**Background**

Our brand sells consumer cameras and flying toys, and has its products built under contract. Customers who own an action camera now ask for a way to film from the air. We need a ready-to-fly quadcopter camera drone with a two-axis gimbal. The buyer has flown little, and will fit a camera, charge up and fly outdoors. Our own service desk does the repairs.

**Goals**

- Carry one action camera of 59 x 41 x 21 mm and up to 100 g, held by its own 25 mm strap.
- Hover with that camera for 8.3 minutes on one charge, at 150 W.
- Full thrust of at least twice the take-off weight.
- Tilt the camera from 25° up to 50° down, and correct 25° of roll either way, in flight and standing on flat ground.
- Know its position and heading, so that it can return home when the radio link is lost.
- Change the battery without tools, and cut all power by hand from outside.
- A fault in the gimbal must not bring the craft down.

**Constraints**

- 6,000 craft a year.
- At most 520 x 520 mm over the turning propellers, and 210 mm tall, to suit our carrying case.
- At most 1,200 g at take-off, with camera.
- 11.1 V nominal supply, to suit the chargers we already sell.
- Survives a flat landing from 100 mm with the camera on. Camera and battery stay put at six times their weight.
- Dry weather, 0 to 40 °C, landing on grass and gravel.
- The service desk exchanges electrical units without soldering inside the craft.

The designer's answer:

**What hovering costs**

I start with power, because 150 W for 8.3 minutes fixes the rotors, the battery and most of the mass. I allow 1,010 g for the craft and 100 g for the camera, so each rotor carries 1.11 × 9.81 / 4 = 2.7 N. With 200 mm propellers the ideal power is about 16 W a rotor. At a rotor efficiency of 0.6 and a drive efficiency of 0.75, four take about 145 W, and the electronics bring that to 150 W. A 150 mm propeller needs a third more, close to 200 W, and the time falls to about 6 minutes. A 250 mm propeller would save power, but two discs in line with a 27 mm gap are 527 mm long, over the limit. So it is 200 mm, with the motors 266 mm apart across and 227 mm along.

A three-cell pack of 2,200 mAh holds 24.4 Wh. I use 85% of it: 20.7 Wh / 150 W = 0.138 h, which is 8.3 minutes with nothing to spare.

The motors are bought 2212 outrunners of 1,100 rpm/V, which give 8.7 mN m per ampere. Hovering takes an estimated 0.042 N m against 0.08 lasting. Full thrust, about 6.6 N a rotor, takes 0.105 N m against a peak of 0.12, so it is for bursts only. No gearing is needed.

**One hull, two shells**

I could bolt four arms to a centre plate and cover it. That adds a joint at the root of every arm, where the landing moment is greatest. At 6,000 a year two large injection moulds are reasonable, so hull, arms and pods are two PC-ABS shells with 2 mm walls. They part along a seam that falls from the hull to the pods, so neither needs a slide for its skin. A low lip locates them, and 26 tapping screws close them, three of them in each arm so that its halves work as one tube. A landing leg pushing with 110 N, some 125 mm from the root, gives 13.8 N m. On a section modulus of roughly 1,000 mm³ that is 14 MPa.

The lower shell carries everything but the GPS head and the aerial. Each motor sits in a sleeve with about 2 mm of air round its can, and its four M3 screws come up through the open pod. The speed controllers are 14 mm wide and lie in the arms. That keeps the phase leads short, but little air flows through the arm, so I specify a 125 °C processor. I estimate 94 °C at 10 A in 50 °C air.

**Balance and the battery**

The camera hangs 64.5 mm ahead of the rotors' centre. Adding it moves the centre of mass by 100 × 64.5 / 1,110 = 6 mm. I place the pack and boards so that the centre lies about 3 mm behind without a camera and 3 mm ahead with one.

The pack lies lengthwise in the belly and slides in from the tail. The bay is 27 mm high for a 24 mm pack, and foam takes up the rest and any swelling. Two pinch latches hold the door. At six times its weight the pack pushes with 0.18 × 9.81 × 6 = 11 N, and square ledges 1.5 mm deep take that. The leads come out under the door to an XT60 socket above it, so the pilot cuts all power with the door shut. There is no other stop switch, yet the rear propellers leave only 266 − 200 = 66 mm between them, and can cut a hand that reaches for the plug while they turn. The pilot has to stop them with the stick first, and a yellow label 25 mm across says so. It lies on top of the GPS disc, above the tail, because on the door the plug and its leads would hide it from a standing pilot. After a landing without radio the flight board is set to stop them by itself.

A tray over the pack carries the main board, which feeds each arm through its own 25 A fuse. The gimbal has its own fuse and 5 V converter, so a shorted servo leaves the flight electronics running. The flight board lies on foam above, near the centre.

**Keeping the compass away from the current**

A twin lead's field falls with the square of distance. Under the roof the compass would be less than 20 mm from the battery leads. On a short mast it stands 40 mm above them, which cuts the field to a quarter or less. The mast is keyed at both ends so that the compass always faces the nose. The disc's crown is flat for the warning label, whose top comes to 184 mm.

**Landing on springs**

A 100 mm drop brings 1.11 × 9.81 × 0.1 = 1.1 J. I reckon that skids and arms together give about 5 mm, which means some 440 N, or 110 N a leg, and 40 times gravity. The runner's flat length ends about 40 mm inboard of each leg, so the moment is 110 × 40 = 4.4 N m, divided between the leg and the middle of the runner. In a 3.6 mm rod (modulus 4.6 mm³) even an equal split gives 480 MPa, so mild steel would stay bent. The leg takes the larger share; I estimate 600 to 700 MPa. I use 42CrMo4, welded and then hardened and tempered to a yield of 900 MPa. The skids weigh about 80 g.

**The gimbal**

Brushless gimbal motors would move more smoothly, but they need a controller and sensor of their own. Two hobby servos need only pulses from the flight board. The roll servo stands in a hanger under the belly and turns a yoke; the tilt servo lies on the yoke's right ear, as seen from ahead, and turns the cradle. The camera's middle is 0.5 mm from the tilt axis. If the owner straps it 10 mm off, that is 0.1 × 9.81 × 10 = 10 mN m, against 60 rated. In roll the tilt servo's weight, 56 mm off the axis, asks 7 mN m of 80.

The cradle is held at both cheeks. The yoke is not: it hangs from the roll servo's own bush. In the drop the moving parts weigh in at about 55 N, some 35 mm ahead, which is 2 N m on that bush.

**Making the rest**

The small plastic parts are PC-ABS mouldings, except the propellers' nylon caps. Slides form the holes across the draw in the hanger, the yoke's ears and the cradle; those in the tray and the mast are drilled in jigs. The propellers are moulded in glass-filled nylon, 3 mm thick at the hub, and balanced afterwards. I estimate 47 MPa at the hub's root at full throttle. One acetal bush is turned.

**Assembly and service**

The skids go in first, with their screws driven from above, then motors, lamps, controllers, tray, boards and the upper shell. Gimbal, propellers and battery follow. All soldering is done on the bench, and the units join by plugs. The gimbal's lead enters by the rear air hole and runs under the battery. The GPS lead has slack enough to lift the upper shell and reach its plug. All motors and controllers are alike; two phases are crossed for the clockwise pair.

**Check against the brief**

- Size: met. 466 x 427 mm over the propellers, of 520 x 520, and 184 mm tall, of 210.
- Take-off mass: an estimated 1,110 g of 1,200, not shown until a craft is weighed.
- Camera and strap: met. There is about 70 mm between the screws in the cheeks for a 59 mm camera, and 44 mm slots for the 25 mm strap.
- 8.3 minutes at 150 W: missed near 0 °C, where the pack holds less and the time falls short. With a warm pack the sum just comes out, without margin and on estimated efficiencies. To be tested, also with a warmed pack in air of 0 °C. A larger pack would lift the hover above 150 W, so I ask the buyer: may the 8.3 minutes count from a pack kept warm until take-off? If not, I have to work out a larger pack together with rotors that carry it on 150 W.
- Thrust: 4 × 6.6 / 10.9 = 2.4 times the weight; to be tested.
- Gimbal range: met, 30° up, 60° down and 30° of roll each way, against 25°, 50° and 25°. At full roll the cradle still clears flat ground by 5 mm, but a hard landing in that pose can touch, so the flight board has yet to be set to level the cradle before it lands.
- Position, heading and return: the hardware is there; the function and the compass under current are to be tested.
- Tool-free battery: met, by two latches and a plug. Gimbal fault: its supply is separate; a shorted servo in the hover is to be tested. Outside power cut: met only with the propellers at rest; that they stop by the stick, and by themselves without radio, is to be tested. While they turn it is missed: the plug has to move clear of the discs, which isn't in the model yet.
- Landing from 100 mm: the rod has margin by estimate, but not yet with the notch of its welds. The roll servo's bush and the yoke's cross bar are the weak points; all three have to be calculated before release, and tested.
- Six times the weight: the door is met by its ledges, with 11 / (2 × 1.5 × 10) = 0.4 MPa on plastic that yields at about 50; the camera relies on its own strap, to be tested.
- 11.1 V: met, 3 × 3.7 V. 6,000 a year: met, as 115 shots a week are under a day's work for a shell mould.
- 0 to 40 °C: the flight time falls short near 0 °C; the rest is to be tested, with the arms as the hot spot. The air openings rule out rain.
- Grass and gravel: the runners' tips rise 27 mm, but the cradle hangs only 23 mm above the ground; to be tested. If it catches, the legs must grow; the height limit leaves 26 mm.
- No soldering inside: met for plugged units. The main board is exchanged with its battery socket, and the glued lamps with the lower shell.

I accept one more trade-off: changing a skid means lifting two motors. Two points stay open. The hanger is screwed straight to the belly, so rotor vibration reaches the camera; footage has to show whether it needs soft mounts, which the model lacks. And the front propeller discs stand about 31° above the lens, so a wide lens will see blades, most of all tilted up. I ask the buyer how much of the picture must stay clear.

The model below has nothing yet against the cold: its pack stays as drawn until the buyer has answered.

design.py (build123d, millimetres) builds the pieces and their assembly, and ends with product, the parts list, where each made piece names the folder of its shop programs. Its other words: bodies: what moves as one, the first standing still; joins: how the copies of a body hold; joints: a tree, each at 0 in the pose drawn; cables: drawn only; order: each copy with the way it comes from, and how far; show: about six seconds of the product at work; in_place: wound, tied or threaded where it sits; yearly: how many are made in a year; spec: the ratings, loads, sizes and flows of such a product; drives: what moves each axis; tools: tool points with their payload; balances: it walks, flies, swims or balances. Part 1 of 3:

FILE: design.py
"""A GPS quadcopter with a two-axis camera cradle. The nose points to -y; left and right are as seen from ahead."""

import functools
import math

from build123d import *


# ---------------------------------------------------------------- airframe
MOTOR_X, MOTOR_Y = 133, 113.5
FRONT, REAR = -1, 1  # sign of y at each end of the craft
ENDS = (FRONT, REAR)
CORNERS = {"front left": (-1, FRONT), "front right": (1, FRONT), "rear left": (-1, REAR), "rear right": (1, REAR)}
WALL = 2
DRAFT, FINE_DRAFT = 1, 0.6
LEAN = math.tan(math.radians(2))  # draft of the sculpted faces at the seam
HULL_SEAM, POD_SEAM = 108, 92.5  # the seam is level round the hull and the pods and falls along the arms
SLOPE_X = (54, 108)
LIP_H, LIP_INSET, LIP_PLAY = 1.2, 0.9, 0.2  # locating lip of the lower shell

# The hull is a long band blended with a pair of cheeks. Each is (half width, length ahead, length behind) about HULL_Y.
HULL_Y = -10
BAND, BAND_FULL = (36, 66.5, 120), (3, 3.6)  # outline at the seam, and its fullness ahead and behind: 2 is an ellipse
CHEEK, CHEEK_FULL = (49.5, 53, 104), (3.2, 1.9)
KEEL = 0.2  # the band's nose is a blunt V
BLEND = 50  # sharpness of the flutes between band and cheeks
# Each half: height; the flat that ends the band; the band's rise across, ahead and behind; its last outline's fullness; height of the cheeks.
DOME = (38.3, (-4, 0, 0), (4.2, 2.3, 1.85), (3, 1.3), 34)
BELLY = (-25.5, (22.5, 39, 114), (1.35, 1.7, 2), (4.4, 3.6), -22)
CHEEK_RISE = 2.2
BELLY_Z = HULL_SEAM + BELLY[0]
TAIL_Y = 85  # transom
HOOD = [(-26, 155), (-8, 154.4), (10, 153.3), (28, 151.5), (46, 148.6), (64, 142), (82, 124)]  # y and crown of the air scoop
HOOD_HALF, HOOD_DEPTH, HOOD_FULL, HOOD_BLEND = 21.5, 25, 1.8, 10
SCOOP_Y, SCOOP_Z, SCOOP_RAKE = -22, 146, 8

# Arms: x, then the section's top in a front arm and in a rear arm, and its bottom.
ARM_ROWS = [(33, 128.5, 124, 96), (43, 127.5, 123, 95.5), (53, 125.5, 121, 94.8), (63, 122.3, 118.2, 93.6), (73, 118.5, 115, 91.6), (83, 114.3, 111.7, 89.2),
            (93, 110.2, 108.4, 86.6), (103, 106.3, 105.4, 83), (113, 103.2, 103, 76), (123, 101.5, 101.5, 66), (133, 101, 101, 58)]
ARM_SWEEP = {FRONT: 47, REAR: 40.5}
ARM_W = 20.5
ARM_FULL = (2.8, 2.1)  # above and below the seam
ROOT_BLEND, POD_BLEND, BEAK_BLEND = 6, 4, 6

POD_R, COLLAR_R, SKIRT_R, COLLAR_EDGE = 20, 19.6, 19, 1.2
POD_TOP, POD_BOTTOM = 109.5, 53.5
COLLAR_BORE, SKIRT_BORE = 17.4, 17.6
LUG_TIP, LUG_TIP_R, LUG_ANGLE, LUG_TOP = 31.5, 2, 34, 98.6
LUG_RAMP = [(25, LUG_TOP), (21.3, 100.8), (19, 105.5)]  # radius and z: the lug's top sweeps up into the collar
BEAK_OPENING = 1  # degrees by which the wedge opens for each millimetre that it draws back
LUG_SCREW_R, LUG_SEAT = 26.5, 95.5
BEAK = [(94, 31.55), (88, 31.3), (82, 30.4), (76, 28.6), (70, 25.8), (64, 22.3), (58, 18.2)]  # z and reach of the lug under the seam
NOTCH_W, NOTCH_TOP = 6.4, 63  # in the skirt, before the leg
SLEEVE_R, SLEEVE_BORE, SLEEVE_TOP = (17.7, 17.2), 16.1, 108.6  # the black sleeve that lines the white collar: radius at foot and top
SEAT_Z, SEAT_T, SEAT_HOLE, UNDER_SEAT_R = 102.5, 2.7, 7, 15.8  # the motor's seat in the sleeve
CHANNEL_R, CHANNEL_W, CHANNEL_Z = 14.5, 6.4, 92.9  # the motor's leads rise here

# Tapping screws of 2.2 hold nearly everything.
PILOT, CLEAR, WELL_D, BOSS_D, WELL_BOSS_D = 1.75, 2.4, 4.6, 4.6, 7.4
SHORT_SCREW, LONG_SCREW = 6.5, 9.5
WELL_FLOOR = 0.8  # a shell screw's head bears this far under the seam
# Shell screws in the hull: place, the way to the nearest wall in degrees, depth of the pilot hole
HULL_SCREWS = [((19, -63), -55, 13), ((43.5, -35.5), -35, 10), ((42.5, 6), 0, 10), ((32.5, 54), 20, 10), ((27.5, 76), 12, 12)]
ARM_SCREWS = [(70, 6.8, 7.5), (24.5, 6.8, 6.5), (24.5, -6.8, 6.5)]  # along the arm, across it, depth of the pilot hole
LAMPS = {FRONT: (66, 46), REAR: (84, 57)}  # along the arm
LAMP_D, LAMP_SEAT_D, LAMP_SEAT_H = 5, 7.4, {FRONT: 5, REAR: 3.6}
NOSE_Y = HULL_Y - BAND[1]
BEZEL_D, BEZEL_RIM, BEZEL_L, NOSE_LAMP_D = 5, 6.2, 3, 3
AERIAL_AT, AERIAL_D, AERIAL_Z = (-18, 77), 4, (125, 136)

# ---------------------------------------------------------------- battery bay and boards
BATTERY, BATTERY_Y, BAY_FLOOR = (34, 105, 24), 8, 88.5  # 3S 2200 mAh pack
BAY_HALF, BAY_ROOF, BAY_WALL, BAY_FLARE = 18.6, 115.5, 1.6, 15  # the bay takes a pack that is 2 larger each way; its doorway flares
BATTERY_PAD, BATTERY_PAD_R, ROOF_PADS = (28, 12, 4), 2, (-34, 40)  # foam, squeezed to 3 by the pack, ahead of it and over it
SIDE_PAD, SIDE_PAD_Z = (60, 10, 2.5), 106  # squeezed to 1.7
BAY_FRONT, BAY_BACK = BATTERY_Y - BATTERY[1] / 2 - 0.75 * BATTERY_PAD[2], TAIL_Y - WALL - 0.5
PULL_TAB = (12, 20, 0.4)
RAIL_X, RIB, FLOOR_RIBS = 14.5, 1.2, (56, 70)
TRAY_Z, TRAY_FOOT_T = 100, 2
TRAY_TOP = BAY_ROOF + BAY_WALL
TRAY_SCREWS = [(24.5, -28), (24.5, 62)]
GUIDES, GUIDE_REACH = (-28, 20, 62), 31  # ribs that flank the battery
TRAY_WINDOWS = (-12, 10)
CATCH_Y, CATCH_W, CATCH_TOP, CATCH_PLAY = 75, 9, 112.5, 0.3
DOOR_W, DOOR_Z, DOOR_T, DOOR_R = 46, (85, 116.6), 2.2, 5
PRONG_Z, PRONG_T, LATCH_T, LATCH_GAP, LATCH_GRIP = (101, 111), 3, 2.8, 4, 10
BARB, BARB_RAMP = 1.7, 7  # it catches 1.5 deep, and 7 N on the latch's end frees it
FIN_LAND, FIN_RAMP, FIN_PLAY, DOOR_KEY = 2.5, (8, 4), 0.2, 2.5  # the door's fins: level part, lead-in, and how much deeper the right one runs
LEAD_NOTCH = (11.6, 93)  # width and top of the door's notch for the battery's leads
AIR_HOLE_Y, AIR_HOLE_D = (8, 46), 10  # they let cooling air and water out, and the rear one the gimbal's lead
GIMBAL_SOCKET, GIMBAL_SOCKET_Y, GIMBAL_PITCH, GIMBAL_PLUG_L = (15.4, 14, 6), 24, 2, 8  # under the belly; y of its mouth
FENCE_T, FENCE_H, FENCE_L = 1.4, 2.5, 3.5  # the corners that place that socket
MAIN_BOARD, MAIN_BOARD_Z, MAIN_BOARD_CUT = (62, 88, 1.6), 122, 9
MAIN_SCREWS = [(15, -33), (15, 33)]
# Solder holes, plus and then minus. An arm's lead starts at the board's far end, which leaves room for its plug.
MAIN_INLET, MAIN_OUTLETS = (5.5, 36), {FRONT: ((27, 20), (27, 25)), REAR: ((27, -15), (27, -20))}
MAIN_WIRE_HOLES = (2.7, 1.5)
MAIN_GIMBAL, MAIN_LINK, MAIN_LAMPS = (0, -40), (25.5, 2), {FRONT: (23.5, -31), REAR: (23.5, 33)}  # keyed headers
PAD, PAD_R = (30, 30, 5), 3
FLIGHT_BOARD, FLIGHT_Y = (40, 36, 1.2), 2
FLIGHT_Z = MAIN_BOARD_Z + MAIN_BOARD[2] + PAD[2]
FLIGHT_PLUGS = {"front left": (-16, -12), "front right": (16, -12), "rear left": (-16, 12), "rear right": (16, 12),
                "link": (16, 0), "receiver": (-16, 0), "gps": (0, 14), "lamp": (0, -14)}
BAROMETER, BAROMETER_PAD, BAROMETER_PAD_R = (7.5, -7), (9, 8, 4), 1
PLUG_H = 4.3  # JST SH, upright
ESC_BOARD, ESC_Z = (49, 14, 1.2), 104.5
ESC_PIN, ESC_SCREW, ESC_PIN_D = 76, 121.5, 1.8  # along the arm
ESC_INLET, ESC_SIGNAL = (-0.8, 4.9), (4.4, 1)  # solder holes, in pairs about the board's centre line
ESC_PHASES = [(42.5, -4.3), (41.4, 0), (42.5, 4.3)]
WIRE, SERVO_WIRE = 0.9, 1.1  # signal wires, and those of the servos
RECEIVER, RECEIVER_Z = (33, 22, 8), 109  # on the tray's front wall
# Keyed plugs: width and height, poles and their pitch, diameter of a pin, length of the socket, of the plug's nose and of its grip
XT60 = dict(size=(15.6, 8.2), poles=2, pitch=7.2, pin=3.5, socket=12, nose=7.2, grip=16)
XT30 = dict(size=(10.2, 5.2), poles=2, pitch=5, pin=2, socket=11, nose=5, grip=8)
PHASE_PLUG = dict(size=(12, 5), poles=3, pitch=3.5, pin=1.5, socket=11, nose=5, grip=7)
XT60_EARS, XT60_EAR, XT60_LIP, XT60_Z = 20.5, (27, 4), 2, 121.3  # XT60E1-M: pitch of its nuts, span and thickness of its ears, mouth before them
PANEL_HALF, PANEL_TOP, PANEL_Y, PANEL_GUSSET = 15.4, 125.4, TAIL_Y - 0.2, (12, 1.4)  # the tray's end, which carries that socket in the transom
SOCKET_SCREW_HOLE = 2.7
ARM_PLUGS = {FRONT: (35, -2, 111.5), REAR: (25, 7, 105)}  # mouths of the XT30s, beside the battery
PHASE_PLUG_AT, PHASE_PLUG_SLOPE = (42, 97.2), 15  # along the arm, and z

# ---------------------------------------------------------------- GPS
GPS_Y, GPS_R, GPS_SEAM, GPS_UP, GPS_DOWN, GPS_WALL, GPS_FULL = 54, 31, 175.5, 9, 8.5, 1.6, 2.2
GPS_SCREW_R, GPS_SCREW_START, GPS_SEAT = 20.5, -79, 171
GPS_BOARD_D, GPS_BOARD_Z, GPS_BOARD_T = 48, 173.5, 1.2
PATCH, GPS_WIRES_Y, GPS_WIRE_PITCH = (25, 25, 4), 15, 1.8
MAST_D, MAST_BORE, MAST_Z, MAST_FLAT, MAST_FLANGE = 8, 4.8, (140, 171), 3.2, (10.6, 1)
MAST_COLLAR = [(8.5, 141.5), (5.6, 149)]  # radius and z of the cone round the mast
MAST_SEAT = MAST_COLLAR[1][1]
MAST_SPIGOT, MAST_PLAY, MAST_SLEEVE_D, MAST_SLEEVE_Z, MAST_HOLE = 8.3, 0.1, 11.6, 137.5, 7.8  # the GPS lead's plug passes the hole
MAST_SCREW_Y, MAST_SCREW_Z, MAST_BOSS_W, MAST_SCREW_HOLE = 8.5, 146.2, 5, 2.1  # behind the mast
GPS_SOCKET_D, GPS_SOCKET_Z = 11, 165
GPS_LIP_R = (27.9, 28.9)  # centres the lid
LABEL_D, LABEL_T, LABEL_Z = 25, 0.2, 183.8  # the lid's crown is flat here for the warning

# ---------------------------------------------------------------- rotors
MOTOR_D, MOTOR_H = 28, 29  # 2212 outrunner
MOTOR_HOLES = [(9.5, 0), (8, 90), (9.5, 180), (8, 270)]  # M3 on a cross of 16 and 19: radius and angle
BASE_T, BASE_RIM = 3.5, 5.2
VENT_R, VENT_D = 9.6, 5  # four in the base, between its screws
CAN_Z, CAN_BORE = (5.6, 23.5), 26
STATOR_D, STATOR_Z, TUBE_D, SLOTS, MAGNETS = 22, (9, 21), 10, 12, 14
BEARING, BEARING_Z = (3, 8, 4), (1.4, 17.5)  # 693
SHAFT_D, SHAFT_TOP = 3, 38.5  # its end is threaded M3 for the cap
TOP_RING, TOP_R, SPOKE_T = 24.7, 12.2, 3.6
PROP_Z = SEAT_Z + MOTOR_H
PROP_SCREW_X, PROP_HOLE, HUB_W, HUB_L = 9, 3.2, 10, 24
HUB_T = 3
# Blade: radius, chord in plan, drop of the trailing edge, thickness. The leading edge is straight.
# The pitch falls from 190 at half the radius to 125 at the tip, so that the outer blade doesn't stall in the hover;
BLADE = [(12, 10, 0, HUB_T), (13.5, 10.3, 0.9, 3), (15, 11.2, 3.2, 2.9), (17, 13.2, 7.2, 2.6), (19.5, 15.4, 11, 2.3), (23, 17, 13.4, 2),
         (28, 17.7, 14.7, 1.8), (35, 17.9, 14.4, 1.6), (43, 17.6, 12.5, 1.5), (52, 16.9, 9.9, 1.3), (61, 16, 7.5, 1.2), (70, 15.2, 5.6, 1.1),
         (79, 14.4, 4.3, 1.1), (87, 13.8, 3.5, 1), (94, 13.3, 2.9, 1), (100.5, 12.8, 2.5, 1)]
BLADE_EDGE, BLADE_CAMBER, BLADE_DROOP, BLADE_TIP_R, PROP_R = 0.85, 0.6, 1.4, 2, 100
PROP_ANGLE = {"front left": -33, "front right": 27.5, "rear left": 34.5, "rear right": -40.5}
CAP_D, CAP_H, CAP_RIM_D, CAP_RIM_H, CAP_WALL, CAP_SOCKET_D, CAP_BORE = 10, 12.6, 11.5, 1.1, 1, 6.2, 2.55

# ---------------------------------------------------------------- skids
ROD_D, SKID_BEND_R, ROD_CHAMFER = 3.6, 15, 0.3
SKID_STEEL, SKID_HRC = "alloy steel 42CrMo4", 34
SKID = [(84, 11), (144, 24), (178, None)]  # y of each knee and the slope beyond it, then the tip
LEG_OFFSET, LEG_TOP, SADDLE_R = 9.5, 82, 2
LEG_THREAD, LEG_DRILLED = 7, 8.5  # M2 in the leg's top, where nothing bends it
SOCKET_D, SOCKET_Z, LEG_BORE = 7, 64, 3.7

# ---------------------------------------------------------------- gimbal
GIMBAL_Z, TILT_Y = 47.5, -64.5
HANGER_W, HANGER_Y, HANGER_T, HANGER_BOTTOM, HANGER_CUT = 24.6, -27.5, 3, 33.8, 6.5
FLANGE_W, FLANGE_BACK, FLANGE_T, GUSSET_T, GUSSET_Z = 40, 0, 2.1, 1.8, 41  # the gussets run down the whole length of the servo
HANGER_SCREWS = [(16.5, -20), (16.5, -5)]
BAR, BAR_Y = (63, 3.5, 13), -34.8  # length, thickness, height; its front face
BAR_RING_D, BAR_RING_H, HORN_SCREW_X, BAR_HOLES = 8.5, 0.8, 8, (15, 22, 29)
EAR_H, EAR_START, EAR_CUT, EAR_BACK, EAR_FRONT = 18.2, 19.5, 4, -32.5, -37
EAR_X, EAR_KNEE, EAR_KNEE_Y = (40.7, 43.5), 33.5, (-40.2, -39)  # inner and outer face
EAR_NOSE, EAR_WEB, EAR_WEB_REACH = 11.5, 1.5, (6, 0.5)
POST = (4.4, 7)
CRADLE_X, CRADLE_D, CRADLE_FLOOR, CHEEK_T, CRADLE_CUT = 40.2, 14, (23, 26.5), (3, 4.4), 4
STRAP_SLOT, STRAP_SLOT_Y, CRADLE_EDGE = (44, 2), 3, 1.8
BUSH_D, BUSH_FLANGE, BUSH_PLAY, BUSH_END_PLAY, BUSH_CHAMFER = 5.5, (7.2, 0.9), 0.2, 0.4, 0.3
BUSH_BORE = 3.2
INSERT_D, INSERT_L = 4, 3  # M3 heat-set insert for the pivot's screw
TIE_BUNDLE, TIE_STRAP, TIE_HEAD = 4.8, (2.5, 1), (5, 4.7, 3.6)  # cable tie 2.5 x 100
# Servos: case length and width, case above and below the ears' underside, ear thickness, pitch of the ear holes,
# axis from the near end, collar diameter and height, spline diameter, teeth and height, screw.
ROLL_SERVO = dict(length=30, width=13, up=5, down=22, ear=2, pitch=36.6, axis=6.3, collar=12, collar_h=1, spline=5.9, teeth=25, spline_h=2.3, screw=3)
TILT_SERVO = dict(length=22.8, width=12.2, up=6.8, down=15.9, ear=2.5, pitch=27.8, axis=6.1, collar=11.6, collar_h=4, spline=4.8, teeth=21, spline_h=3, screw=2)
TILT_SERVO_X = 51.3  # underside of its ears
HORN_T, HORN_WEB, HORN_WALL, HORN_REACH = 1.5, 0.5, 1.3, (11, 15)


# ================================================================ plain solids
def tan(degrees):
    return math.tan(math.radians(degrees))


def polar(r, degrees):
    return r * math.cos(math.radians(degrees)), r * math.sin(math.radians(degrees))


def both_sides(places):
    return [(side * x, y) for x, y in places for side in (-1, 1)]


def block(x, y, z):
    """A box between pairs of coordinates."""
    return Solid.make_box(x[1] - x[0], y[1] - y[0], z[1] - z[0], Plane((x[0], y[0], z[0])))


def post(at, d, z0, z1, draft=0):
    """An upright round of diameter d at z0, which widens toward z1 by its draft."""
    x, y = tuple(at)[:2]
    plane, h = Plane((x, y, z0), x_dir=(0.6, 0.8, 0), z_dir=(0, 0, z1 - z0)), abs(z1 - z0)
    return Solid.make_cone(d / 2, d / 2 + h * tan(draft), h, plane) if draft else Solid.make_cylinder(d / 2, h, plane)


def pilot(at, mouth, end):
    """The drafted hole in which a tapping screw cuts its thread."""
    return post(at, PILOT + 0.05, mouth, end, -FINE_DRAFT)


def rib(a, b, t, z0, z1, draft=FINE_DRAFT):
    """An upright wall from a to b in plan, t thick at z0, which thickens toward z1 by its draft."""
    a, b = Vector(*tuple(a)[:2]), Vector(*tuple(b)[:2])
    along = (b - a).normalized()
    across, outlines = Vector(-along.Y, along.X), []
    for z, more in ((z0, 0), (z1, abs(z1 - z0) * tan(draft))):
        p, q, w = a - along * more + Vector(0, 0, z), b + along * more + Vector(0, 0, z), across * (t / 2 + more)
        outlines.append(Wire.make_polygon([p - w, q - w, q + w, p + w]))
    return Solid.make_loft(outlines, ruled=True)


def turned(profile):
    """A solid of revolution about z from (r, z) corners."""
    return Solid.revolve(Face(Wire.make_polygon([(r, 0, z) for r, z in profile])), 360, Axis.Z).rotate(Axis.Z, 10)


# ================================================================ the skin
def seam(x):
    """Height of the seam between the shells."""
    share = min(max((abs(x) - SLOPE_X[0]) / (SLOPE_X[1] - SLOPE_X[0]), 0), 1)
    return HULL_SEAM + share * (POD_SEAM - HULL_SEAM)


def from_seam(start, to, reach=220):
    """All that lies between two heights measured from the seam."""
    line = [(x, seam(x)) for x in (-reach, -SLOPE_X[1], -SLOPE_X[0], *SLOPE_X, reach)]
    corners = [(x, -reach, z + start) for x, z in line] + [(x, -reach, z + to) for x, z in line[::-1]]
    return Solid.extrude(Face(Wire.make_polygon(corners)), (0, 2 * reach, 0))


LEFT_SIDE = block((-60, 0), (-200, 200), (0, 200))


def full_curve(share, fullness):
    """Height of a unit quarter oval at that share of its width."""
    return max(1 - max(share, 0) ** fullness, 0) ** (1 / fullness)


def oval_radius(half, length, fullness, angle):
    return (abs(math.sin(angle) / half) ** fullness + abs(math.cos(angle) / length) ** fullness) ** (-1 / fullness)


def curve(points):
    return Edge.make_spline(points, parameters=list(range(len(points))))


def closed(ring):
    return Wire([curve(ring), Edge.make_line(ring[-1], ring[0])])


def lofted(rings):
    """A smooth solid through rings of points; a straight line closes each ring."""
    return Solid.make_loft([closed(ring) for ring in rings])


def inset(rings, wall):
    """The rings moved into the body, square to its surface."""
    def across(row, k):
        return row[min(k + 1, len(row) - 1)] - row[max(k - 1, 0)]

    middle = sum((p for ring in rings for p in ring), Vector()) / (len(rings) * len(rings[0]))
    normals = [[across(ring, j).cross(across([r[j] for r in rings], i)).normalized() for j in range(len(ring))] for i, ring in enumerate(rings)]
    way = math.copysign(wall, sum(n.dot(middle - p) for ring, row in zip(rings, normals) for p, n in zip(ring, row)))
    return [[p + n * way for p, n in zip(ring, row)] for ring, row in zip(rings, normals)]


def levelled(ring, axis, value):
    return [Vector(*(value if k == axis else v for k, v in enumerate(p))) for p in ring]


def hull_ring(half, rise, past):
    """The right half of the hull's waterline, that far from the seam. It starts and ends past the centre plane."""
    height, flat, fullness, last, cheek_height = half
    share = max(rise / height, 0) ** 2
    band = [f + (b - f) * full_curve(0.99 * rise / height, n) for b, f, n in zip(BAND, flat, fullness)]
    cheek = [max(c * full_curve(rise / cheek_height, CHEEK_RISE), 1) for c in CHEEK]
    ring = []
    for k in range(-past, 41 + past):
        turn = math.pi * k / 40
        angle = math.atan2(0.7 * math.sin(turn), math.cos(turn))
        end = int(math.cos(angle) < 0)
        keel = 1 - KEEL * (1 - share * (height < 0)) * math.sin(angle) * max(math.cos(angle), 0) ** 2
        radii = (oval_radius(band[0], band[1 + end], BAND_FULL[end] + share * (last[end] - BAND_FULL[end]), angle) * keel,
                 oval_radius(cheek[0], cheek[1 + end], CHEEK_FULL[end], angle))
        r = sum(v ** BLEND for v in radii) ** (1 / BLEND) - LEAN * rise * math.copysign(1, height)
        ring.append(Vector(r * math.sin(angle), HULL_Y - r * math.cos(angle), HULL_SEAM + rise))
    return ring


def transom(wall, side):
    """All that lies behind the tail."""
    return Pos(0, TAIL_Y - wall, HULL_SEAM) * Rot(side * DRAFT, 0, 0) * block((-80, 80), (0, 60), (-80, 80))


def hull(half, wall=0):
    """Dome or belly; with a wall, the room in it."""
    height, side = half[0], math.copysign(1, half[0])
    shares = [math.sin(math.pi / 2 * k / 15) for k in range(-1, 15)]
    rings = [hull_ring(half, height * share / shares[-1], 3 if wall else 2) for share in shares]
    if wall:
        rings = inset(rings, wall)
        rings[0], rings[-1] = levelled(rings[0], 2, HULL_SEAM - side * 3.5), levelled(rings[-1], 2, HULL_SEAM + height - side * wall + min(side, 0) * 0.5)
    under_floor = [block((-80, 80), (-120, 120), (0, BELLY_Z + wall))] if wall else []
    return lofted(rings).cut(transom(wall, side), *under_floor)


def arch(half, height, fullness, count=12):
    """Points (across, up) over an arch that leans in from its feet."""
    angles = [math.pi * (k / count - 0.5) for k in range(count + 1)]
    unit = [(r * math.sin(a), r * math.cos(a)) for a in angles for r in [oval_radius(1, 1, fullness, a)]]
    return [(u * (half - 1.5 * LEAN * abs(height) * v), height * v) for u, v in unit]


def scoop_front():
    """All that lies ahead of the scoop's mouth."""
    return Pos(0, SCOOP_Y, SCOOP_Z) * Rot(-SCOOP_RAKE, 0, 0) * block((-40, 40), (-30, 0), (-40, 40))


def hood(wall=0):
    rings = [[Vector(u, y, top - HOOD_DEPTH + v) for u, v in arch(HOOD_HALF, HOOD_DEPTH, HOOD_FULL, 11)] for y, top in HOOD]
    if wall:
        rings = [levelled(ring, 1, y) for ring, (y, _) in zip(inset(rings, wall), HOOD)]
    return lofted(rings).cut(scoop_front())


def on_arm(end, along, across=0, z=0):
    """A point on a right-hand arm: along it from the motor's axis, and across it toward the nose."""
    c, s = polar(1, end * ARM_SWEEP[end])
    return Vector(MOTOR_X - along * c + across * s, end * MOTOR_Y - along * s - across * c, z)


def arm_bottom(x):
    (x0, *_, z0), (x1, *_, z1) = next((a, b) for a, b in zip(ARM_ROWS, ARM_ROWS[1:]) if x <= b[0])
    return z0 + (z1 - z0) * (x - x0) / (x1 - x0)


def arm(end, side, wall=0):
    """The upper (side 1) or lower (-1) part of a right-hand arm, running on a little past the seam."""
    half, rings = ARM_W / 2 / math.cos(math.radians(ARM_SWEEP[end])), []
    for x, *tops, bottom in ARM_ROWS:
        y = end * (MOTOR_Y - (MOTOR_X - x) * tan(ARM_SWEEP[end]))
        points = arch(half, (tops[end == REAR] if side > 0 else bottom) - seam(x), ARM_FULL[side < 0])
        foot = (half + 1.5 * LEAN * 3.2, -side * 3.2)
        rings.append([Vector(x, y + u, seam(x) + v) for u, v in [(-foot[0], foot[1]), *points, foot]])
    if wall:
        rings = inset(rings, wall)
        rings[0], rings[-1] = levelled(rings[0], 0, ARM_ROWS[0][0] - 1), levelled(rings[-1], 0, MOTOR_X - 1)
    return lofted(rings)


def at_pod(end, side=1):
    """A pod's frame: z on the motor's axis, y toward the lug."""
    return Location((side * MOTOR_X, end * MOTOR_Y, 0), (0, 0, 90 - 90 * end))


def lug_outline(reach, z, wall=0):
    """A wedge with a round tip, whose back lies inside the pod."""
    angle = LUG_ANGLE + BEAK_OPENING * max(LUG_TIP - 0.6 - reach, 0)
    apex, back = reach - LUG_TIP_R + (LUG_TIP_R - wall) / math.sin(math.radians(angle)), 11
    half = (apex - back) * tan(angle)
    wedge = Face(Wire.make_polygon([(-half, back, z), (half, back, z), (0, apex, z)]))
    return wedge.fillet_2d(max(LUG_TIP_R - wall, 1), [wedge.vertices().sort_by(Axis.Y)[-1]]).outer_wire()


def lug(wall=0):
    """The white lug; with a wall, the room under it."""
    z0, z1 = POD_SEAM - 2.5 - wall, LUG_TOP - wall if wall else LUG_RAMP[-1][1] + 1
    wedge = Solid.make_loft([lug_outline(LUG_TIP - 2 * tan(DRAFT) * (z - POD_SEAM), z, wall) for z in (z0, z1)], ruled=True)
    if wall:
        return wedge
    ramp = [Vector(r, 0, z) for r, z in LUG_RAMP]
    rest = [ramp[-1], (5, 0, ramp[-1].Z), (5, 0, z1 + 1), (40, 0, z1 + 1), (40, 0, LUG_TOP), ramp[0]]
    return wedge.cut(Solid.revolve(Face(Wire([Edge.make_three_point_arc(*ramp), *Wire.make_polygon(rest, close=False).edges()])), 180, Axis.Z))


def beak(wall=0):
    """The black lug, which runs out down the pod; with a wall, the pocket in it."""
    rows = [(BEAK[0][0] + 1, BEAK[0][1]), *BEAK[1:5]] if wall else BEAK
    return Solid.make_loft([lug_outline(reach, z, wall) for z, reach in rows])


def pod(side):
    """Collar (side 1), or cup with its lug (-1), running on past the seam."""
    r, z = (COLLAR_R, POD_TOP) if side > 0 else (SKIRT_R, POD_BOTTOM)
    past = POD_SEAM - side * 2
    solid = turned([(0, past), (POD_R + (POD_R - r) * 2 / abs(z - POD_SEAM), past), (r, z), (0, z)])
    solid = solid.fillet(COLLAR_EDGE if side > 0 else 0.4, solid.edges().filter_by(GeomType.CIRCLE).sort_by(Axis.Z)[::side][-1:]).rotate(Axis.Z, -10)
    if side > 0:
        return solid
    solid = solid.fuse(beak())
    return solid.fillet(BEAK_BLEND, [e for e in solid.edges().filter_by(GeomType.BSPLINE) if abs(math.hypot((e @ 0.5).X, (e @ 0.5).Y) - COLLAR_R) < 0.7])


def mast_boss():
    """For the mast's screw"""
    return rib((0, GPS_Y), (0, GPS_Y + MAST_SCREW_Y - 0.05), MAST_BOSS_W, MAST_SCREW_Z + MAST_BOSS_W / 2, MAST_COLLAR[0][1] - 0.5)


def skin(side):
    """The right half of the upper (1) or lower (-1) shell as a full solid, with the arms blended in."""
    with BuildPart() as half:
        add([hull(DOME if side > 0 else BELLY), *(arm(end, side) for end in ENDS), *(at_pod(end) * pod(side) for end in ENDS)])
        add([from_seam(0, -side * 80), LEFT_SIDE], mode=Mode.SUBTRACT)
        creases = [e for e in half.edges().filter_by(GeomType.BSPLINE) if abs((e @ 0.5).Z - seam((e @ 0.5).X)) > 2 and (e @ 0.5).X > ARM_ROWS[0][0] - 3]
        fillet([e for e in creases if (e @ 0.5).X < SLOPE_X[0]], ROOT_BLEND)
        fillet([e for e in creases if (e @ 0.5).X > SLOPE_X[1] and abs((e @ 0.5).Y) < MOTOR_Y], POD_BLEND)
        if side > 0:
            add([at_pod(end) * lug() for end in ENDS])
            add(hood().cut(LEFT_SIDE))
            fillet([e for e in half.edges().filter_by(GeomType.BSPLINE) if 5 < (e @ 0.5).X < HOOD_HALF and SCOOP_Y + 5 < (e @ 0.5).Y < GPS_Y + 15], HOOD_BLEND)
            add(Pos(0, GPS_Y) * turned([(0, MAST_COLLAR[0][1]), *MAST_COLLAR, (0, MAST_SEAT)]))
            add(mast_boss())
        add([from_seam(0, -side * 80), LEFT_SIDE], mode=Mode.SUBTRACT)
    return half.part


def seam_band(wall, start):
    """The right half's outline at the seam, drawn in by a wall, from start up to the top of the lip."""
    z0, z1 = POD_SEAM - 5, HULL_SEAM + 5
    ring = hull_ring(DOME, 0, 1)
    ring = levelled(inset([ring, levelled(ring, 2, z1)], wall)[0], 2, z0)
    with BuildPart() as band:
        add(Solid.extrude(Face(closed(ring)), (0, 0, z1 - z0)).cut(transom(wall, 0)))
        for end in ENDS:
            add(rib(on_arm(end, 0), on_arm(end, ESC_SCREW + 12), ARM_W - 2 * wall, z0, z1, 0))
            add(at_pod(end) * post((0, 0), 2 * (POD_R - wall), z0, z1))
            add(at_pod(end) * Solid.extrude(Face(lug_outline(LUG_TIP, z0, wall)), (0, 0, z1 - z0)))
        add(from_seam(start, LIP_H), mode=Mode.INTERSECT)
        add(LEFT_SIDE, mode=Mode.SUBTRACT)
    return band.part


# ================================================================ the shells
def shell_screws():
    """On the right side: place, the way to the wall that its bosses are tied to, depth of the pilot hole."""
    return [(Vector(*at), way, depth) for at, way, depth in HULL_SCREWS] + [(on_arm(end, s, t), None, depth) for end in ENDS for s, t, depth in ARM_SCREWS]


def lamp_seats():
    """On the right side: where each lamp's flange lies."""
    return [on_arm(end, s, 0, arm_bottom(on_arm(end, s).X) + LAMP_SEAT_H[end]) for end in ENDS for s in LAMPS[end]]


def lug_screw(end):
    return MOTOR_X, end * (MOTOR_Y + LUG_SCREW_R)


def at_motor(end, side=1):
    """A motor's frame: its base on the seat, and its leads (+x) toward the hull."""
    return Location((side * MOTOR_X, end * MOTOR_Y, SEAT_Z), (0, 0, math.degrees(math.atan2(-end, -side))))


def motor_screws(end, side=1):
    return [(at_motor(end, side) * Pos(*polar(r, angle))).position for r, angle in MOTOR_HOLES]


def nose_hole():
    return Solid.make_cylinder(BEZEL_D / 2 + 0.05, 12, Plane((0, NOSE_Y - 3, HULL_SEAM), x_dir=(0, 0, 1), z_dir=(0, 1, 0)))


def aerial_hole():
    return post(AERIAL_AT, AERIAL_D + 0.1, *AERIAL_Z)


def motor_vents(end):
    """In the seat, under the vents of the motor's base. The fourth lies over the leg's well."""
    return [(at_pod(end) * Pos(*polar(VENT_R, way))).position for way in (0, 180, 270)]


def mast_socket():
    """The mast's spigot stands in its taper."""
    return post((0, GPS_Y), MAST_SPIGOT + MAST_PLAY, MAST_SEAT, MAST_Z[0] - 0.5, -FINE_DRAFT)


def mast_screw_hole():
    """M2"""
    return pin_y((0, MAST_SCREW_Z), 2, GPS_Y, GPS_Y + MAST_SCREW_Y + 1)


def fin_x():
    """Inner and outer face of the door's right prong and of its fin."""
    outer = BAY_HALF - 0.1 - LATCH_T - LATCH_GAP
    return outer - PRONG_T, outer


def door_way(side):
    """The notch in one shell's transom through which the battery and the door's barbs slide.
    Above, it goes on round the battery's socket. Below, it flares, and its sill has a keyway for the door's deeper fin."""
    inside, outside, past = BAY_BACK, TAIL_Y + 2, HULL_SEAM - side * 4
    if side > 0:
        return rib((0, inside), (0, outside), 2 * (BAY_HALF + BARB + 0.4), BAY_ROOF + FIN_PLAY, past, DRAFT).fuse(
            rib((0, inside - 0.3), (0, outside - 0.3), 2 * (PANEL_HALF + 0.3), PANEL_TOP + 0.3, BAY_ROOF - 1, DRAFT))
    sill, half, (left, right) = BAY_FLOOR - 0.3, BAY_HALF + 0.1, fin_x()
    top, flare = half + (past - sill) * tan(8), (outside - inside) * tan(BAY_FLARE)
    outlines = [Wire.make_polygon([(-half - more, y, sill - more), (half + more, y, sill - more), (top + more, y, past), (-top - more, y, past)])
                for y, more in ((inside, 0), (outside, flare))]
    keyway = rib(((left + right) / 2, inside - 0.2), ((left + right) / 2, outside - 0.2), PRONG_T + 0.6, sill - DOOR_KEY, sill + 1, DRAFT)
    return Solid.make_loft(outlines, ruled=True).fuse(keyway)


@functools.cache
def make_upper_shell():
    with BuildPart() as room:
        add([hull(DOME, WALL), hood(WALL), *(arm(end, 1, WALL) for end in ENDS)])
        for end in ENDS:
            add(at_pod(end) * turned([(0, POD_SEAM - 4), (POD_R - WALL + 0.1, POD_SEAM - 4), (COLLAR_BORE, POD_TOP + 1), (0, POD_TOP + 1)]))
            add(at_pod(end) * lug(WALL))
            add(post(lug_screw(end), WELL_BOSS_D - 0.6, POD_SEAM - 6, LUG_TOP, FINE_DRAFT), mode=Mode.SUBTRACT)
        # screw bosses
        for at, way, _ in shell_screws():
            z = seam(at.X) - 6
            add(post(at, BOSS_D - 0.1, z, z + 36, FINE_DRAFT), mode=Mode.SUBTRACT)
            if way is not None:
                add(rib(at, at + Vector(*polar(9, way)), RIB, z, z + 30), mode=Mode.SUBTRACT)
        add(post((0, GPS_Y), MAST_SLEEVE_D, MAST_SLEEVE_Z, MAST_SEAT + 2, FINE_DRAFT), mode=Mode.SUBTRACT)
    with BuildPart() as shell:
        add(skin(1))
        add(room.part, mode=Mode.SUBTRACT)
        add(seam_band(LIP_INSET, -1), mode=Mode.SUBTRACT)
        add([pilot(at, seam(at.X) - 1.5, seam(at.X) + depth) for at, _, depth in shell_screws()], mode=Mode.SUBTRACT)
        for end in ENDS:
            add([post(lug_screw(end), WELL_D, LUG_SEAT, POD_TOP, DRAFT), post(lug_screw(end), CLEAR, POD_SEAM - 1, LUG_TOP)], mode=Mode.SUBTRACT)
        mirror(about=Plane.YZ)
        add([mast_socket(), nose_hole(), door_way(1)], mode=Mode.SUBTRACT)
        add([post((0, GPS_Y), MAST_HOLE, MAST_SLEEVE_Z - 1, MAST_Z[0]), mast_screw_hole(), aerial_hole()], mode=Mode.SUBTRACT)
    return shell.part


def skirt_room(end):
    """The open underside of a pod, less the leg's socket, its ribs and the wall of the leads' channel."""
    step, ceiling, leg = POD_SEAM - WALL, SEAT_Z - SEAT_T, Vector(0, LEG_OFFSET)
    with BuildPart() as room:
        add(turned([(0, POD_BOTTOM - 1), (SKIRT_BORE, POD_BOTTOM - 1), (SKIRT_BORE - 0.4, step), (UNDER_SEAT_R, step), (UNDER_SEAT_R - 0.3, ceiling), (0, ceiling)]))
        add(post(leg, SOCKET_D, SOCKET_Z, SEAT_Z, FINE_DRAFT), mode=Mode.SUBTRACT)
        add([rib(leg, leg + Vector(*polar(12, way)), RIB, NOTCH_TOP + 2, SEAT_Z) for way in (50, 130)], mode=Mode.SUBTRACT)
        add(rib(leg, leg + Vector(0, 7), 4.4, step + 1.5, SEAT_Z), mode=Mode.SUBTRACT)
    return (at_pod(end) * room.part).cut(rib(on_arm(end, CHANNEL_R - 1.6), on_arm(end, POD_R), CHANNEL_W + 3.2, step, SEAT_Z))


def sleeve_in_collar(end):
    foot, top = SLEEVE_R
    outline = [(0, POD_SEAM), (foot, POD_SEAM), (top, SLEEVE_TOP), (SLEEVE_BORE + 0.1, SLEEVE_TOP), (SLEEVE_BORE, SEAT_Z), (0, SEAT_Z)]
    return at_pod(end) * turned(outline)


def leg_socket():
    """In a pod's frame: the leg's bore, and above its floor the well of the screw that draws the leg up"""
    leg = (0, LEG_OFFSET)
    return [post(leg, LEG_BORE, LEG_TOP, SOCKET_Z - 1, FINE_DRAFT), post(leg, CLEAR, LEG_TOP - 1, LEG_TOP + WALL + 1),
            post(leg, WELL_D - 0.2, LEG_TOP + WALL, SEAT_Z + 1, FINE_DRAFT)]


def tie_slots():
    """The tie that holds the gimbal's socket passes through the belly here."""
    (width, thick), x, y = TIE_STRAP, GIMBAL_SOCKET[0] / 2 + TIE_STRAP[1] / 2, GIMBAL_SOCKET_Y + GIMBAL_SOCKET[1] / 2
    return [rib((side * x, y - width / 2 - 0.4), (side * x, y + width / 2 + 0.4), thick + 0.6, BELLY_Z + WALL + 0.5, BELLY_Z - 0.5) for side in (-1, 1)]


def socket_fence():
    """Four low corners under the belly, which take the push and the pull of the gimbal's plug"""
    half, front, back = GIMBAL_SOCKET[0] / 2 + 0.15, GIMBAL_SOCKET_Y - 0.15, GIMBAL_SOCKET_Y + GIMBAL_SOCKET[1] + 0.15
    fence = rib((0, front - FENCE_T), (0, back + FENCE_T), 2 * (half + FENCE_T), BELLY_Z - FENCE_H, BELLY_Z + 0.5)
    gaps = [(half, 0), (half - 1, FENCE_T + 1), (half + FENCE_T + 1, -FENCE_L)]
    return fence.cut(*(rib((0, front - more), (0, back + more), 2 * x, BELLY_Z + 1, BELLY_Z - FENCE_H - 1) for x, more in gaps)).solids()


@functools.cache
def make_lower_shell():
    floor = BELLY_Z - 1
    with BuildPart() as room:
        add([hull(BELLY, WALL), *(arm(end, -1, WALL) for end in ENDS), *(at_pod(end) * beak(WALL) for end in ENDS)])
        for end in ENDS:
            add(at_pod(end) * post((0, 0), 2 * (POD_R - LIP_INSET) - 0.6, CHANNEL_Z, POD_BOTTOM, FINE_DRAFT), mode=Mode.SUBTRACT)
            add(post(lug_screw(end), BOSS_D + 0.6, POD_SEAM + 4, NOTCH_TOP, FINE_DRAFT), mode=Mode.SUBTRACT)
        # bosses, seats and ribs
        for at, way, _ in shell_screws():
            z = seam(at.X) + 6
            add(post(at, WELL_BOSS_D - 0.1, z, z - 42, FINE_DRAFT), mode=Mode.SUBTRACT)
            if way is not None:
                add(rib(at, at + Vector(*polar(9, way)), 3, z, z - 30), mode=Mode.SUBTRACT)
        add([post(at, LAMP_SEAT_D, at.Z, at.Z - 8, DRAFT) for at in lamp_seats()], mode=Mode.SUBTRACT)
        add([post(on_arm(end, ESC_SCREW), BOSS_D, ESC_Z, floor, FINE_DRAFT) for end in ENDS], mode=Mode.SUBTRACT)
        add([post(at, BOSS_D, TRAY_Z, floor, FINE_DRAFT) for at in TRAY_SCREWS], mode=Mode.SUBTRACT)
        add([post(at, BOSS_D + 0.6, BAY_FLOOR, floor, DRAFT) for at in HANGER_SCREWS], mode=Mode.SUBTRACT)
        add(rib((RAIL_X, BAY_FRONT), (RAIL_X, TAIL_Y), RIB, BAY_FLOOR, floor), mode=Mode.SUBTRACT)
        add([rib((-1, y), (RAIL_X, y), RIB, BAY_FLOOR - 0.6, floor) for y in FLOOR_RIBS], mode=Mode.SUBTRACT)
        add([rib((BAY_HALF + 0.3, y), (GUIDE_REACH, y), RIB, TRAY_Z, floor) for y in GUIDES], mode=Mode.SUBTRACT)
    with BuildPart() as shell:
        add([skin(-1), seam_band(LIP_INSET + LIP_PLAY, -0.6)])
        add(room.part, mode=Mode.SUBTRACT)
        for end in ENDS:
            pin = on_arm(end, ESC_PIN)
            add(sleeve_in_collar(end))
            add([post(pin, 4, ESC_Z, arm_bottom(pin.X) + 1.5, FINE_DRAFT), post(pin, ESC_PIN_D, ESC_Z - 1, ESC_Z + ESC_BOARD[2] + 0.6)])
            add([skirt_room(end), rib(on_arm(end, CHANNEL_R), on_arm(end, POD_R), CHANNEL_W, CHANNEL_Z, POD_TOP)], mode=Mode.SUBTRACT)
            add([at_pod(end) * cut for cut in (
                rib((0, SKIRT_BORE - 2), (0, POD_R + 4), NOTCH_W, NOTCH_TOP, POD_BOTTOM - 1, DRAFT),
                post((0, 0), SEAT_HOLE, POD_SEAM, SEAT_Z + 1), *leg_socket())], mode=Mode.SUBTRACT)
            add([post(at, d, SEAT_Z - SEAT_T - 0.1, SEAT_Z + 1) for places, d in ((motor_screws(end), 3.3), (motor_vents(end), VENT_D)) for at in places], mode=Mode.SUBTRACT)
            add([pilot(lug_screw(end), POD_SEAM + 1.5, LUG_SEAT - LONG_SCREW - 2), pilot(on_arm(end, ESC_SCREW), ESC_Z + 1, ESC_Z - 6.2)], mode=Mode.SUBTRACT)
        for at, _, _ in shell_screws():
            z = seam(at.X) - WELL_FLOOR
            add([post(at, WELL_D, z, z - 30, FINE_DRAFT), post(at, CLEAR, z - 1, z + 5)], mode=Mode.SUBTRACT)
        add([post(at, LAMP_D + 0.1, at.Z + 0.5, at.Z - 8) for at in lamp_seats()], mode=Mode.SUBTRACT)
        add([pilot(at, TRAY_Z + 1, TRAY_Z - 9) for at in TRAY_SCREWS], mode=Mode.SUBTRACT)
        add([pilot(at, floor, BAY_FLOOR - 0.8) for at in HANGER_SCREWS], mode=Mode.SUBTRACT)  # blind, so that no screw reaches the battery
        mirror(about=Plane.YZ)
        add([nose_hole(), block((-BEZEL_D / 2 - 0.05, BEZEL_D / 2 + 0.05), (NOSE_Y - 3, NOSE_Y + 9), (HULL_SEAM, HULL_SEAM + 3))], mode=Mode.SUBTRACT)
        add(socket_fence())
        add([door_way(-1), *tie_slots(), *(post((0, y), AIR_HOLE_D, floor, BAY_FLOOR) for y in AIR_HOLE_Y)], mode=Mode.SUBTRACT)
    return shell.part


# ================================================================ battery bay
def barb_slots():
    """The door catches in these."""
    return rib((-BAY_HALF - 4, CATCH_Y), (BAY_HALF + 4, CATCH_Y), CATCH_W, CATCH_TOP, TRAY_Z - 1, DRAFT)


def socket_screws():
    """x and z"""
    return both_sides([(XT60_EARS / 2, XT60_Z)])


def tray_blank():
    """As it is moulded."""
    length, middle = BAY_BACK - BAY_FRONT + BAY_WALL, (BAY_BACK + BAY_FRONT - BAY_WALL) / 2
    ears, (reach, gusset_t) = PANEL_Y - XT60_LIP, PANEL_GUSSET
    with BuildPart() as tray:
        with BuildSketch(Plane.XY.offset(TRAY_Z)):
            with Locations((0, middle)):
                Rectangle(2 * (BAY_HALF + BAY_WALL) + 0.4, length)
        extrude(amount=TRAY_TOP - TRAY_Z, taper=DRAFT)
        fillet(tray.edges().group_by(Axis.Z)[-1].filter_by(Axis.Y), 2)
        with BuildSketch(Plane.XY.offset(TRAY_Z)):
            with Locations(*[(0, y) for _, y in TRAY_SCREWS]):
                SlotCenterToCenter(2 * TRAY_SCREWS[0][0], 7)
        extrude(amount=TRAY_FOOT_T, taper=DRAFT)
        with BuildSketch(Plane.XY.offset(TRAY_Z)):
            with Locations((0, BAY_FRONT)):
                Rectangle(2 * BAY_HALF + 0.4, length + 4, align=(Align.CENTER, Align.MIN))
        extrude(amount=BAY_ROOF - TRAY_Z, taper=DRAFT, mode=Mode.SUBTRACT)
        add([post(at, BOSS_D + 0.4, MAIN_BOARD_Z, TRAY_TOP - 0.5, DRAFT) for at in both_sides(MAIN_SCREWS)])
        add([pilot(at, MAIN_BOARD_Z + 1, BAY_ROOF - 1) for at in both_sides(MAIN_SCREWS)], mode=Mode.SUBTRACT)
        add([post(at, CLEAR, TRAY_Z - 1, TRAY_Z + TRAY_FOOT_T + 1) for at in both_sides(TRAY_SCREWS)], mode=Mode.SUBTRACT)
        add(barb_slots(), mode=Mode.SUBTRACT)
        # air windows
        with BuildSketch(Plane.XY.offset(TRAY_TOP)):
            with Locations(*[(0, y) for y in TRAY_WINDOWS]):
                RectangleRounded(24, 16, 4)
        extrude(amount=-BAY_WALL, mode=Mode.SUBTRACT)
        # the panel with its gussets, and the notch for the socket
        add(rib((0, ears + 0.05), (0, PANEL_Y - 0.05), 2 * PANEL_HALF, PANEL_TOP, BAY_ROOF))
        add(rib((0, BAY_BACK - 2), (0, ears + 1), 2 * PANEL_HALF - 0.4, TRAY_TOP, BAY_ROOF))
        for side in (-1, 1):
            x = side * (PANEL_HALF - gusset_t / 2 - 0.1)
            gusset = rib((x, ears - reach), (x, ears + 1), gusset_t, PANEL_TOP, TRAY_TOP - 0.5)
            add(gusset.split(Plane((0, ears, PANEL_TOP - 1), z_dir=(0, PANEL_TOP - TRAY_TOP - 1.5, -reach))))
        add(rib((0, ears - 1), (0, PANEL_Y + 1), XT60["size"][0] + 0.2, TRAY_TOP, PANEL_TOP + 1), mode=Mode.SUBTRACT)
    return tray.part


def make_battery_tray():
    """The roof and upper walls of the bay. It carries the main board and the receiver, and its rear end the battery's socket, mouth astern."""
    with BuildPart() as tray:
        add(tray_blank())
        add([pin_y(at, SOCKET_SCREW_HOLE, PANEL_Y - XT60_LIP - 0.5, PANEL_Y + 1) for at in socket_screws()], mode=Mode.SUBTRACT)
    return tray.part

def make_battery_door():
    """Two prongs hold the battery against its foam. From their tips two latches run back, and catch in the tray by square ledges;
    a pinch on their ends frees them. A ramped fin on each prong leads the door to its height. The right fin runs deeper, in the sill's keyway,
    so the door won't go in upside down. The battery's leads come out under the middle, and the slots beside the latches let air out."""
    middle, tip, back = sum(PRONG_Z) / 2, BATTERY_Y + BATTERY[1] / 2, TAIL_Y + DOOR_T
    (prong, plate), ledge = fin_x(), CATCH_Y + CATCH_W / 2 - CATCH_PLAY
    latch, face = plate + LATCH_GAP, plate + LATCH_GAP + LATCH_T
    land, ramp = TAIL_Y - FIN_LAND, TAIL_Y - FIN_LAND - FIN_RAMP[0]
    with BuildSketch(Plane.XY.offset(middle)) as cover:
        for x0, x1 in ((-DOOR_W / 2, -latch), (-plate, plate), (latch, DOOR_W / 2)):
            Polygon((x0, TAIL_Y), (x1, TAIL_Y), (x1, back), (x0, back), align=None)
    with BuildSketch(Plane.XY.offset(middle)) as fins:
        Polygon((prong, ramp - FIN_RAMP[0]), (plate, ramp - FIN_RAMP[0]), (plate, TAIL_Y + 1), (prong, TAIL_Y + 1), align=None)
        mirror(about=Plane.YZ)
    with BuildSketch(Plane.XY.offset(middle)) as latches:
        Polygon((prong, TAIL_Y), (prong, tip), (face - 1.5, tip), (face, tip + 3), (face, ledge - 1 - BARB_RAMP), (face + BARB, ledge - 1), (face + BARB, ledge), (face, ledge),
                (face, TAIL_Y + LATCH_GRIP), (latch, TAIL_Y + LATCH_GRIP), (latch, tip + PRONG_T), (plate, tip + PRONG_T), (plate, TAIL_Y), align=None)
        fillet([v for v in latches.vertices() if math.isclose(v.Y, tip + PRONG_T) and v.X < latch + 0.1], 1.2)
        fillet(latches.vertices().group_by(Axis.Y)[-1], 0.8)
        for y, radius in ((ledge, 0.25), (ledge - 1 - BARB_RAMP, 3)):
            fillet([v for v in latches.vertices() if math.isclose(v.X, face) and math.isclose(v.Y, y)], radius)
        mirror(about=Plane.YZ)
    with BuildPart() as guides:
        for z in DOOR_Z:
            extrude(fins.sketch, amount=abs(z - middle), dir=(0, 0, z - middle), taper=FINE_DRAFT)
        with BuildPart(mode=Mode.INTERSECT):
            for side, bottom in ((-1, BAY_FLOOR - 0.1), (1, BAY_FLOOR - 0.1 - DOOR_KEY)):
                top = BAY_ROOF - FIN_PLAY
                with BuildSketch(Plane.YZ):
                    Polygon((back, bottom), (back, top), (land, top), (ramp, top - FIN_RAMP[1]), (ramp - 2, middle), (ramp - 2, PRONG_Z[0] + 1),
                            (ramp, bottom + FIN_RAMP[1]), (land, bottom), align=None)
                extrude(amount=face, dir=(side, 0, 0))
    with BuildPart() as door:
        for outline, heights in ((cover, DOOR_Z), (latches, PRONG_Z)):
            for z in heights:
                extrude(outline.sketch, amount=abs(z - middle), dir=(0, 0, z - middle), taper=FINE_DRAFT)
        fillet([e for e in door.edges() if abs((e @ 0.5).Z - middle) > 8 and abs((e @ 0.5).X) > DOOR_W / 2 - 0.5 and e.length < DOOR_T + 1], DOOR_R)
        add(guides.part)
        add(rib((0, TAIL_Y - 1), (0, back + 1), LEAD_NOTCH[0], LEAD_NOTCH[1], DOOR_Z[0] - 1, DRAFT), mode=Mode.SUBTRACT)
        fillet([e for e in door.edges() if math.isclose((e @ 0.5).Z, LEAD_NOTCH[1]) and e.length < DOOR_T + 1], 2)
    return door.part


def foam(size, radius):
    """Self-adhesive on its underside."""
    with BuildPart() as pad:
        with BuildSketch():
            RectangleRounded(*size[:2], radius)
        extrude(amount=size[2])
    return pad.part


def make_foam_pad():
    """Keeps the rotors' shaking from the gyroscope."""
    return foam(PAD, PAD_R)


def make_battery_pad():
    """Takes up the size and the swelling of the pack, and keeps the door's barbs against their ledges."""
    return foam(BATTERY_PAD, BATTERY_PAD_R)


def make_side_pad():
    """One on each wall of the bay centres the pack."""
    return foam(SIDE_PAD, BATTERY_PAD_R)


def make_barometer_pad():
    """Black and open-celled. It lies over the barometer, and keeps draught, light and spray from it."""
    return foam(BAROMETER_PAD, BAROMETER_PAD_R)


# ================================================================ boards
def make_main_board():
    with BuildPart() as board:
        with BuildSketch() as outline:
            Rectangle(*MAIN_BOARD[:2])
            chamfer(outline.vertices(), MAIN_BOARD_CUT)
            for places, d in ((MAIN_SCREWS, CLEAR), ([MAIN_INLET], MAIN_WIRE_HOLES[0]), (MAIN_OUTLETS[FRONT] + MAIN_OUTLETS[REAR], MAIN_WIRE_HOLES[1])):
                with Locations(*both_sides(places)):
                    Circle(d / 2, mode=Mode.SUBTRACT)
        extrude(amount=MAIN_BOARD[2])
    return board.part


def make_flight_board():
    with BuildPart() as board:
        with BuildSketch():
            RectangleRounded(*FLIGHT_BOARD[:2], 2)
        extrude(amount=FLIGHT_BOARD[2])
    return board.part


def make_speed_controller():
    """Its origin is the screw's hole; +x points to the motor."""
    with BuildPart() as board:
        with BuildSketch():
            with Locations((ESC_SCREW - ESC_PIN - ESC_BOARD[0] / 2, 0)):
                RectangleRounded(*ESC_BOARD[:2], 1.5)
            Circle(CLEAR / 2, mode=Mode.SUBTRACT)
            with Locations((ESC_SCREW - ESC_PIN, 0)):
                Circle(ESC_PIN_D / 2 + 0.1, mode=Mode.SUBTRACT)
        extrude(amount=ESC_BOARD[2])
    return board.part


def gps_screws():
    return [polar(GPS_SCREW_R, GPS_SCREW_START + 120 * k) for k in range(3)]


def make_gps_board():
    with BuildPart() as board:
        with BuildSketch():
            Circle(GPS_BOARD_D / 2)
            with Locations(*gps_screws()):
                Circle(CLEAR / 2, mode=Mode.SUBTRACT)
        extrude(amount=GPS_BOARD_T)
    return board.part


# ================================================================ GPS disc and mast
def lens(height, wall=0):
    """One half of the disc, from the seam; with a wall, the room in it."""
    side, r = math.copysign(1, height), GPS_R - wall
    points = [Vector(u, 0, GPS_SEAM + v) for u, v in arch(r, height - side * wall, GPS_FULL, 16)[8:]]
    bulge = Edge.make_spline(points, [Vector(1, 0, 0), Vector(-0.06, 0, side) * -1])
    rest = Wire.make_polygon([points[-1], (r + 0.12, 0, GPS_SEAM - side * 2), (0, 0, GPS_SEAM - side * 2), points[0]] if wall else [points[-1], (0, 0, GPS_SEAM), points[0]], close=False)
    return Solid.revolve(Face(Wire([bulge, *rest.edges()])), 360, Axis.Z).rotate(Axis.Z, 10)


def mast_tip(play=0):
    """The mast's upper end, with the flat that keys the compass to the nose."""
    top = MAST_D - 2 * (MAST_Z[1] - MAST_SEAT) * tan(FINE_DRAFT) + 2 * play
    flat = Pos(0, MAST_FLAT + play, MAST_Z[1]) * Rot(FINE_DRAFT, 0, 0) * block((-6, 6), (0, 3), (GPS_SOCKET_Z - MAST_Z[1] - 5 * play, 1))
    return post((0, 0), top, MAST_Z[1], MAST_SEAT, FINE_DRAFT).cut(flat)


def make_gps_base():
    with BuildPart() as room:
        add(lens(-GPS_DOWN, GPS_WALL))
        add(post((0, 0), 2 * GPS_LIP_R[0], GPS_SEAM + 3, GPS_SOCKET_Z, -DRAFT), mode=Mode.INTERSECT)
        add([post(at, WELL_BOSS_D - 0.6, GPS_BOARD_Z, GPS_SOCKET_Z, DRAFT) for at in gps_screws()], mode=Mode.SUBTRACT)
        add(post((0, 0), GPS_SOCKET_D - 0.4, MAST_Z[1] - 0.5, GPS_SOCKET_Z, DRAFT), mode=Mode.SUBTRACT)
    with BuildPart() as base:
        add([lens(-GPS_DOWN), post((0, 0), GPS_SOCKET_D, GPS_SOCKET_Z, GPS_SEAM - 5, DRAFT), post((0, 0), 2 * GPS_LIP_R[1], GPS_SEAM + LIP_H, GPS_SEAM - 0.5, DRAFT)])
        add(room.part, mode=Mode.SUBTRACT)
        add(mast_tip(0.1), mode=Mode.SUBTRACT)
        for at in gps_screws():
            add([post(at, WELL_D, GPS_SEAT, GPS_SOCKET_Z, DRAFT), post(at, CLEAR, GPS_SEAT - 1, GPS_SEAM)], mode=Mode.SUBTRACT)
    return base.part


def make_gps_lid():
    """Its three bosses stand on the board; the same screws draw lid, board and base together."""
    top = GPS_BOARD_Z + GPS_BOARD_T
    with BuildPart() as room:
        add(lens(GPS_UP, GPS_WALL))
        add([post(at, BOSS_D - 0.2, top, GPS_SEAM + GPS_UP, DRAFT) for at in gps_screws()], mode=Mode.SUBTRACT)
        add(post((0, 0), LABEL_D + 7, LABEL_Z - GPS_WALL, GPS_SEAM + GPS_UP), mode=Mode.SUBTRACT)  # keeps the wall even under the label
    with BuildPart() as lid:
        add([lens(GPS_UP), post((0, 0), 2 * GPS_SCREW_R + BOSS_D + 1, top - 0.5, GPS_SEAM + 1)])
        add(room.part, mode=Mode.SUBTRACT)
        add([pilot(at, top - 1, GPS_SEAT + LONG_SCREW + 0.6) for at in gps_screws()], mode=Mode.SUBTRACT)
        add(post((0, 0), LABEL_D + 7, LABEL_Z, GPS_SEAM + GPS_UP + 1), mode=Mode.SUBTRACT)
    return lid.part


def make_warning_label():
    """Self-adhesive, and free of metal, since it lies over the GPS aerial."""
    with BuildPart() as label:
        Cylinder(LABEL_D / 2, LABEL_T, align=(Align.CENTER, Align.CENTER, Align.MIN))
    return label.part


def mast_blank():
    """As it is moulded."""
    with BuildPart() as mast:
        add(post((0, 0), MAST_SPIGOT, MAST_SEAT, MAST_Z[0], -FINE_DRAFT))
        chamfer(mast.edges().sort_by(Axis.Z)[0], 0.4)
        add([post((0, 0), MAST_FLANGE[0], MAST_SEAT, MAST_SEAT + MAST_FLANGE[1], -20), mast_tip()])
        add(post((0, 0), MAST_BORE, MAST_Z[0], MAST_Z[1], -FINE_DRAFT), mode=Mode.SUBTRACT)
    return mast.part


def make_mast():
    """It drops into the shell from above, with the disc shut and wired. One screw's tip enters the one hole in its spigot,
    and holds it with the compass toward the nose."""
    with BuildPart() as mast:
        add(mast_blank())
        add(pin_y((0, MAST_SCREW_Z), MAST_SCREW_HOLE, 0, MAST_D), mode=Mode.SUBTRACT)
    return mast.part


# ================================================================ rotors
def blade_line(chord, drop, share):
    """(y, z, slope) of the blade's upper face at that share of its chord."""
    z = HUB_T - drop * ((1 - BLADE_CAMBER) * share + BLADE_CAMBER * share ** 2)
    return HUB_W / 2 - chord * share, z, drop * (1 - BLADE_CAMBER + 2 * BLADE_CAMBER * share) / chord
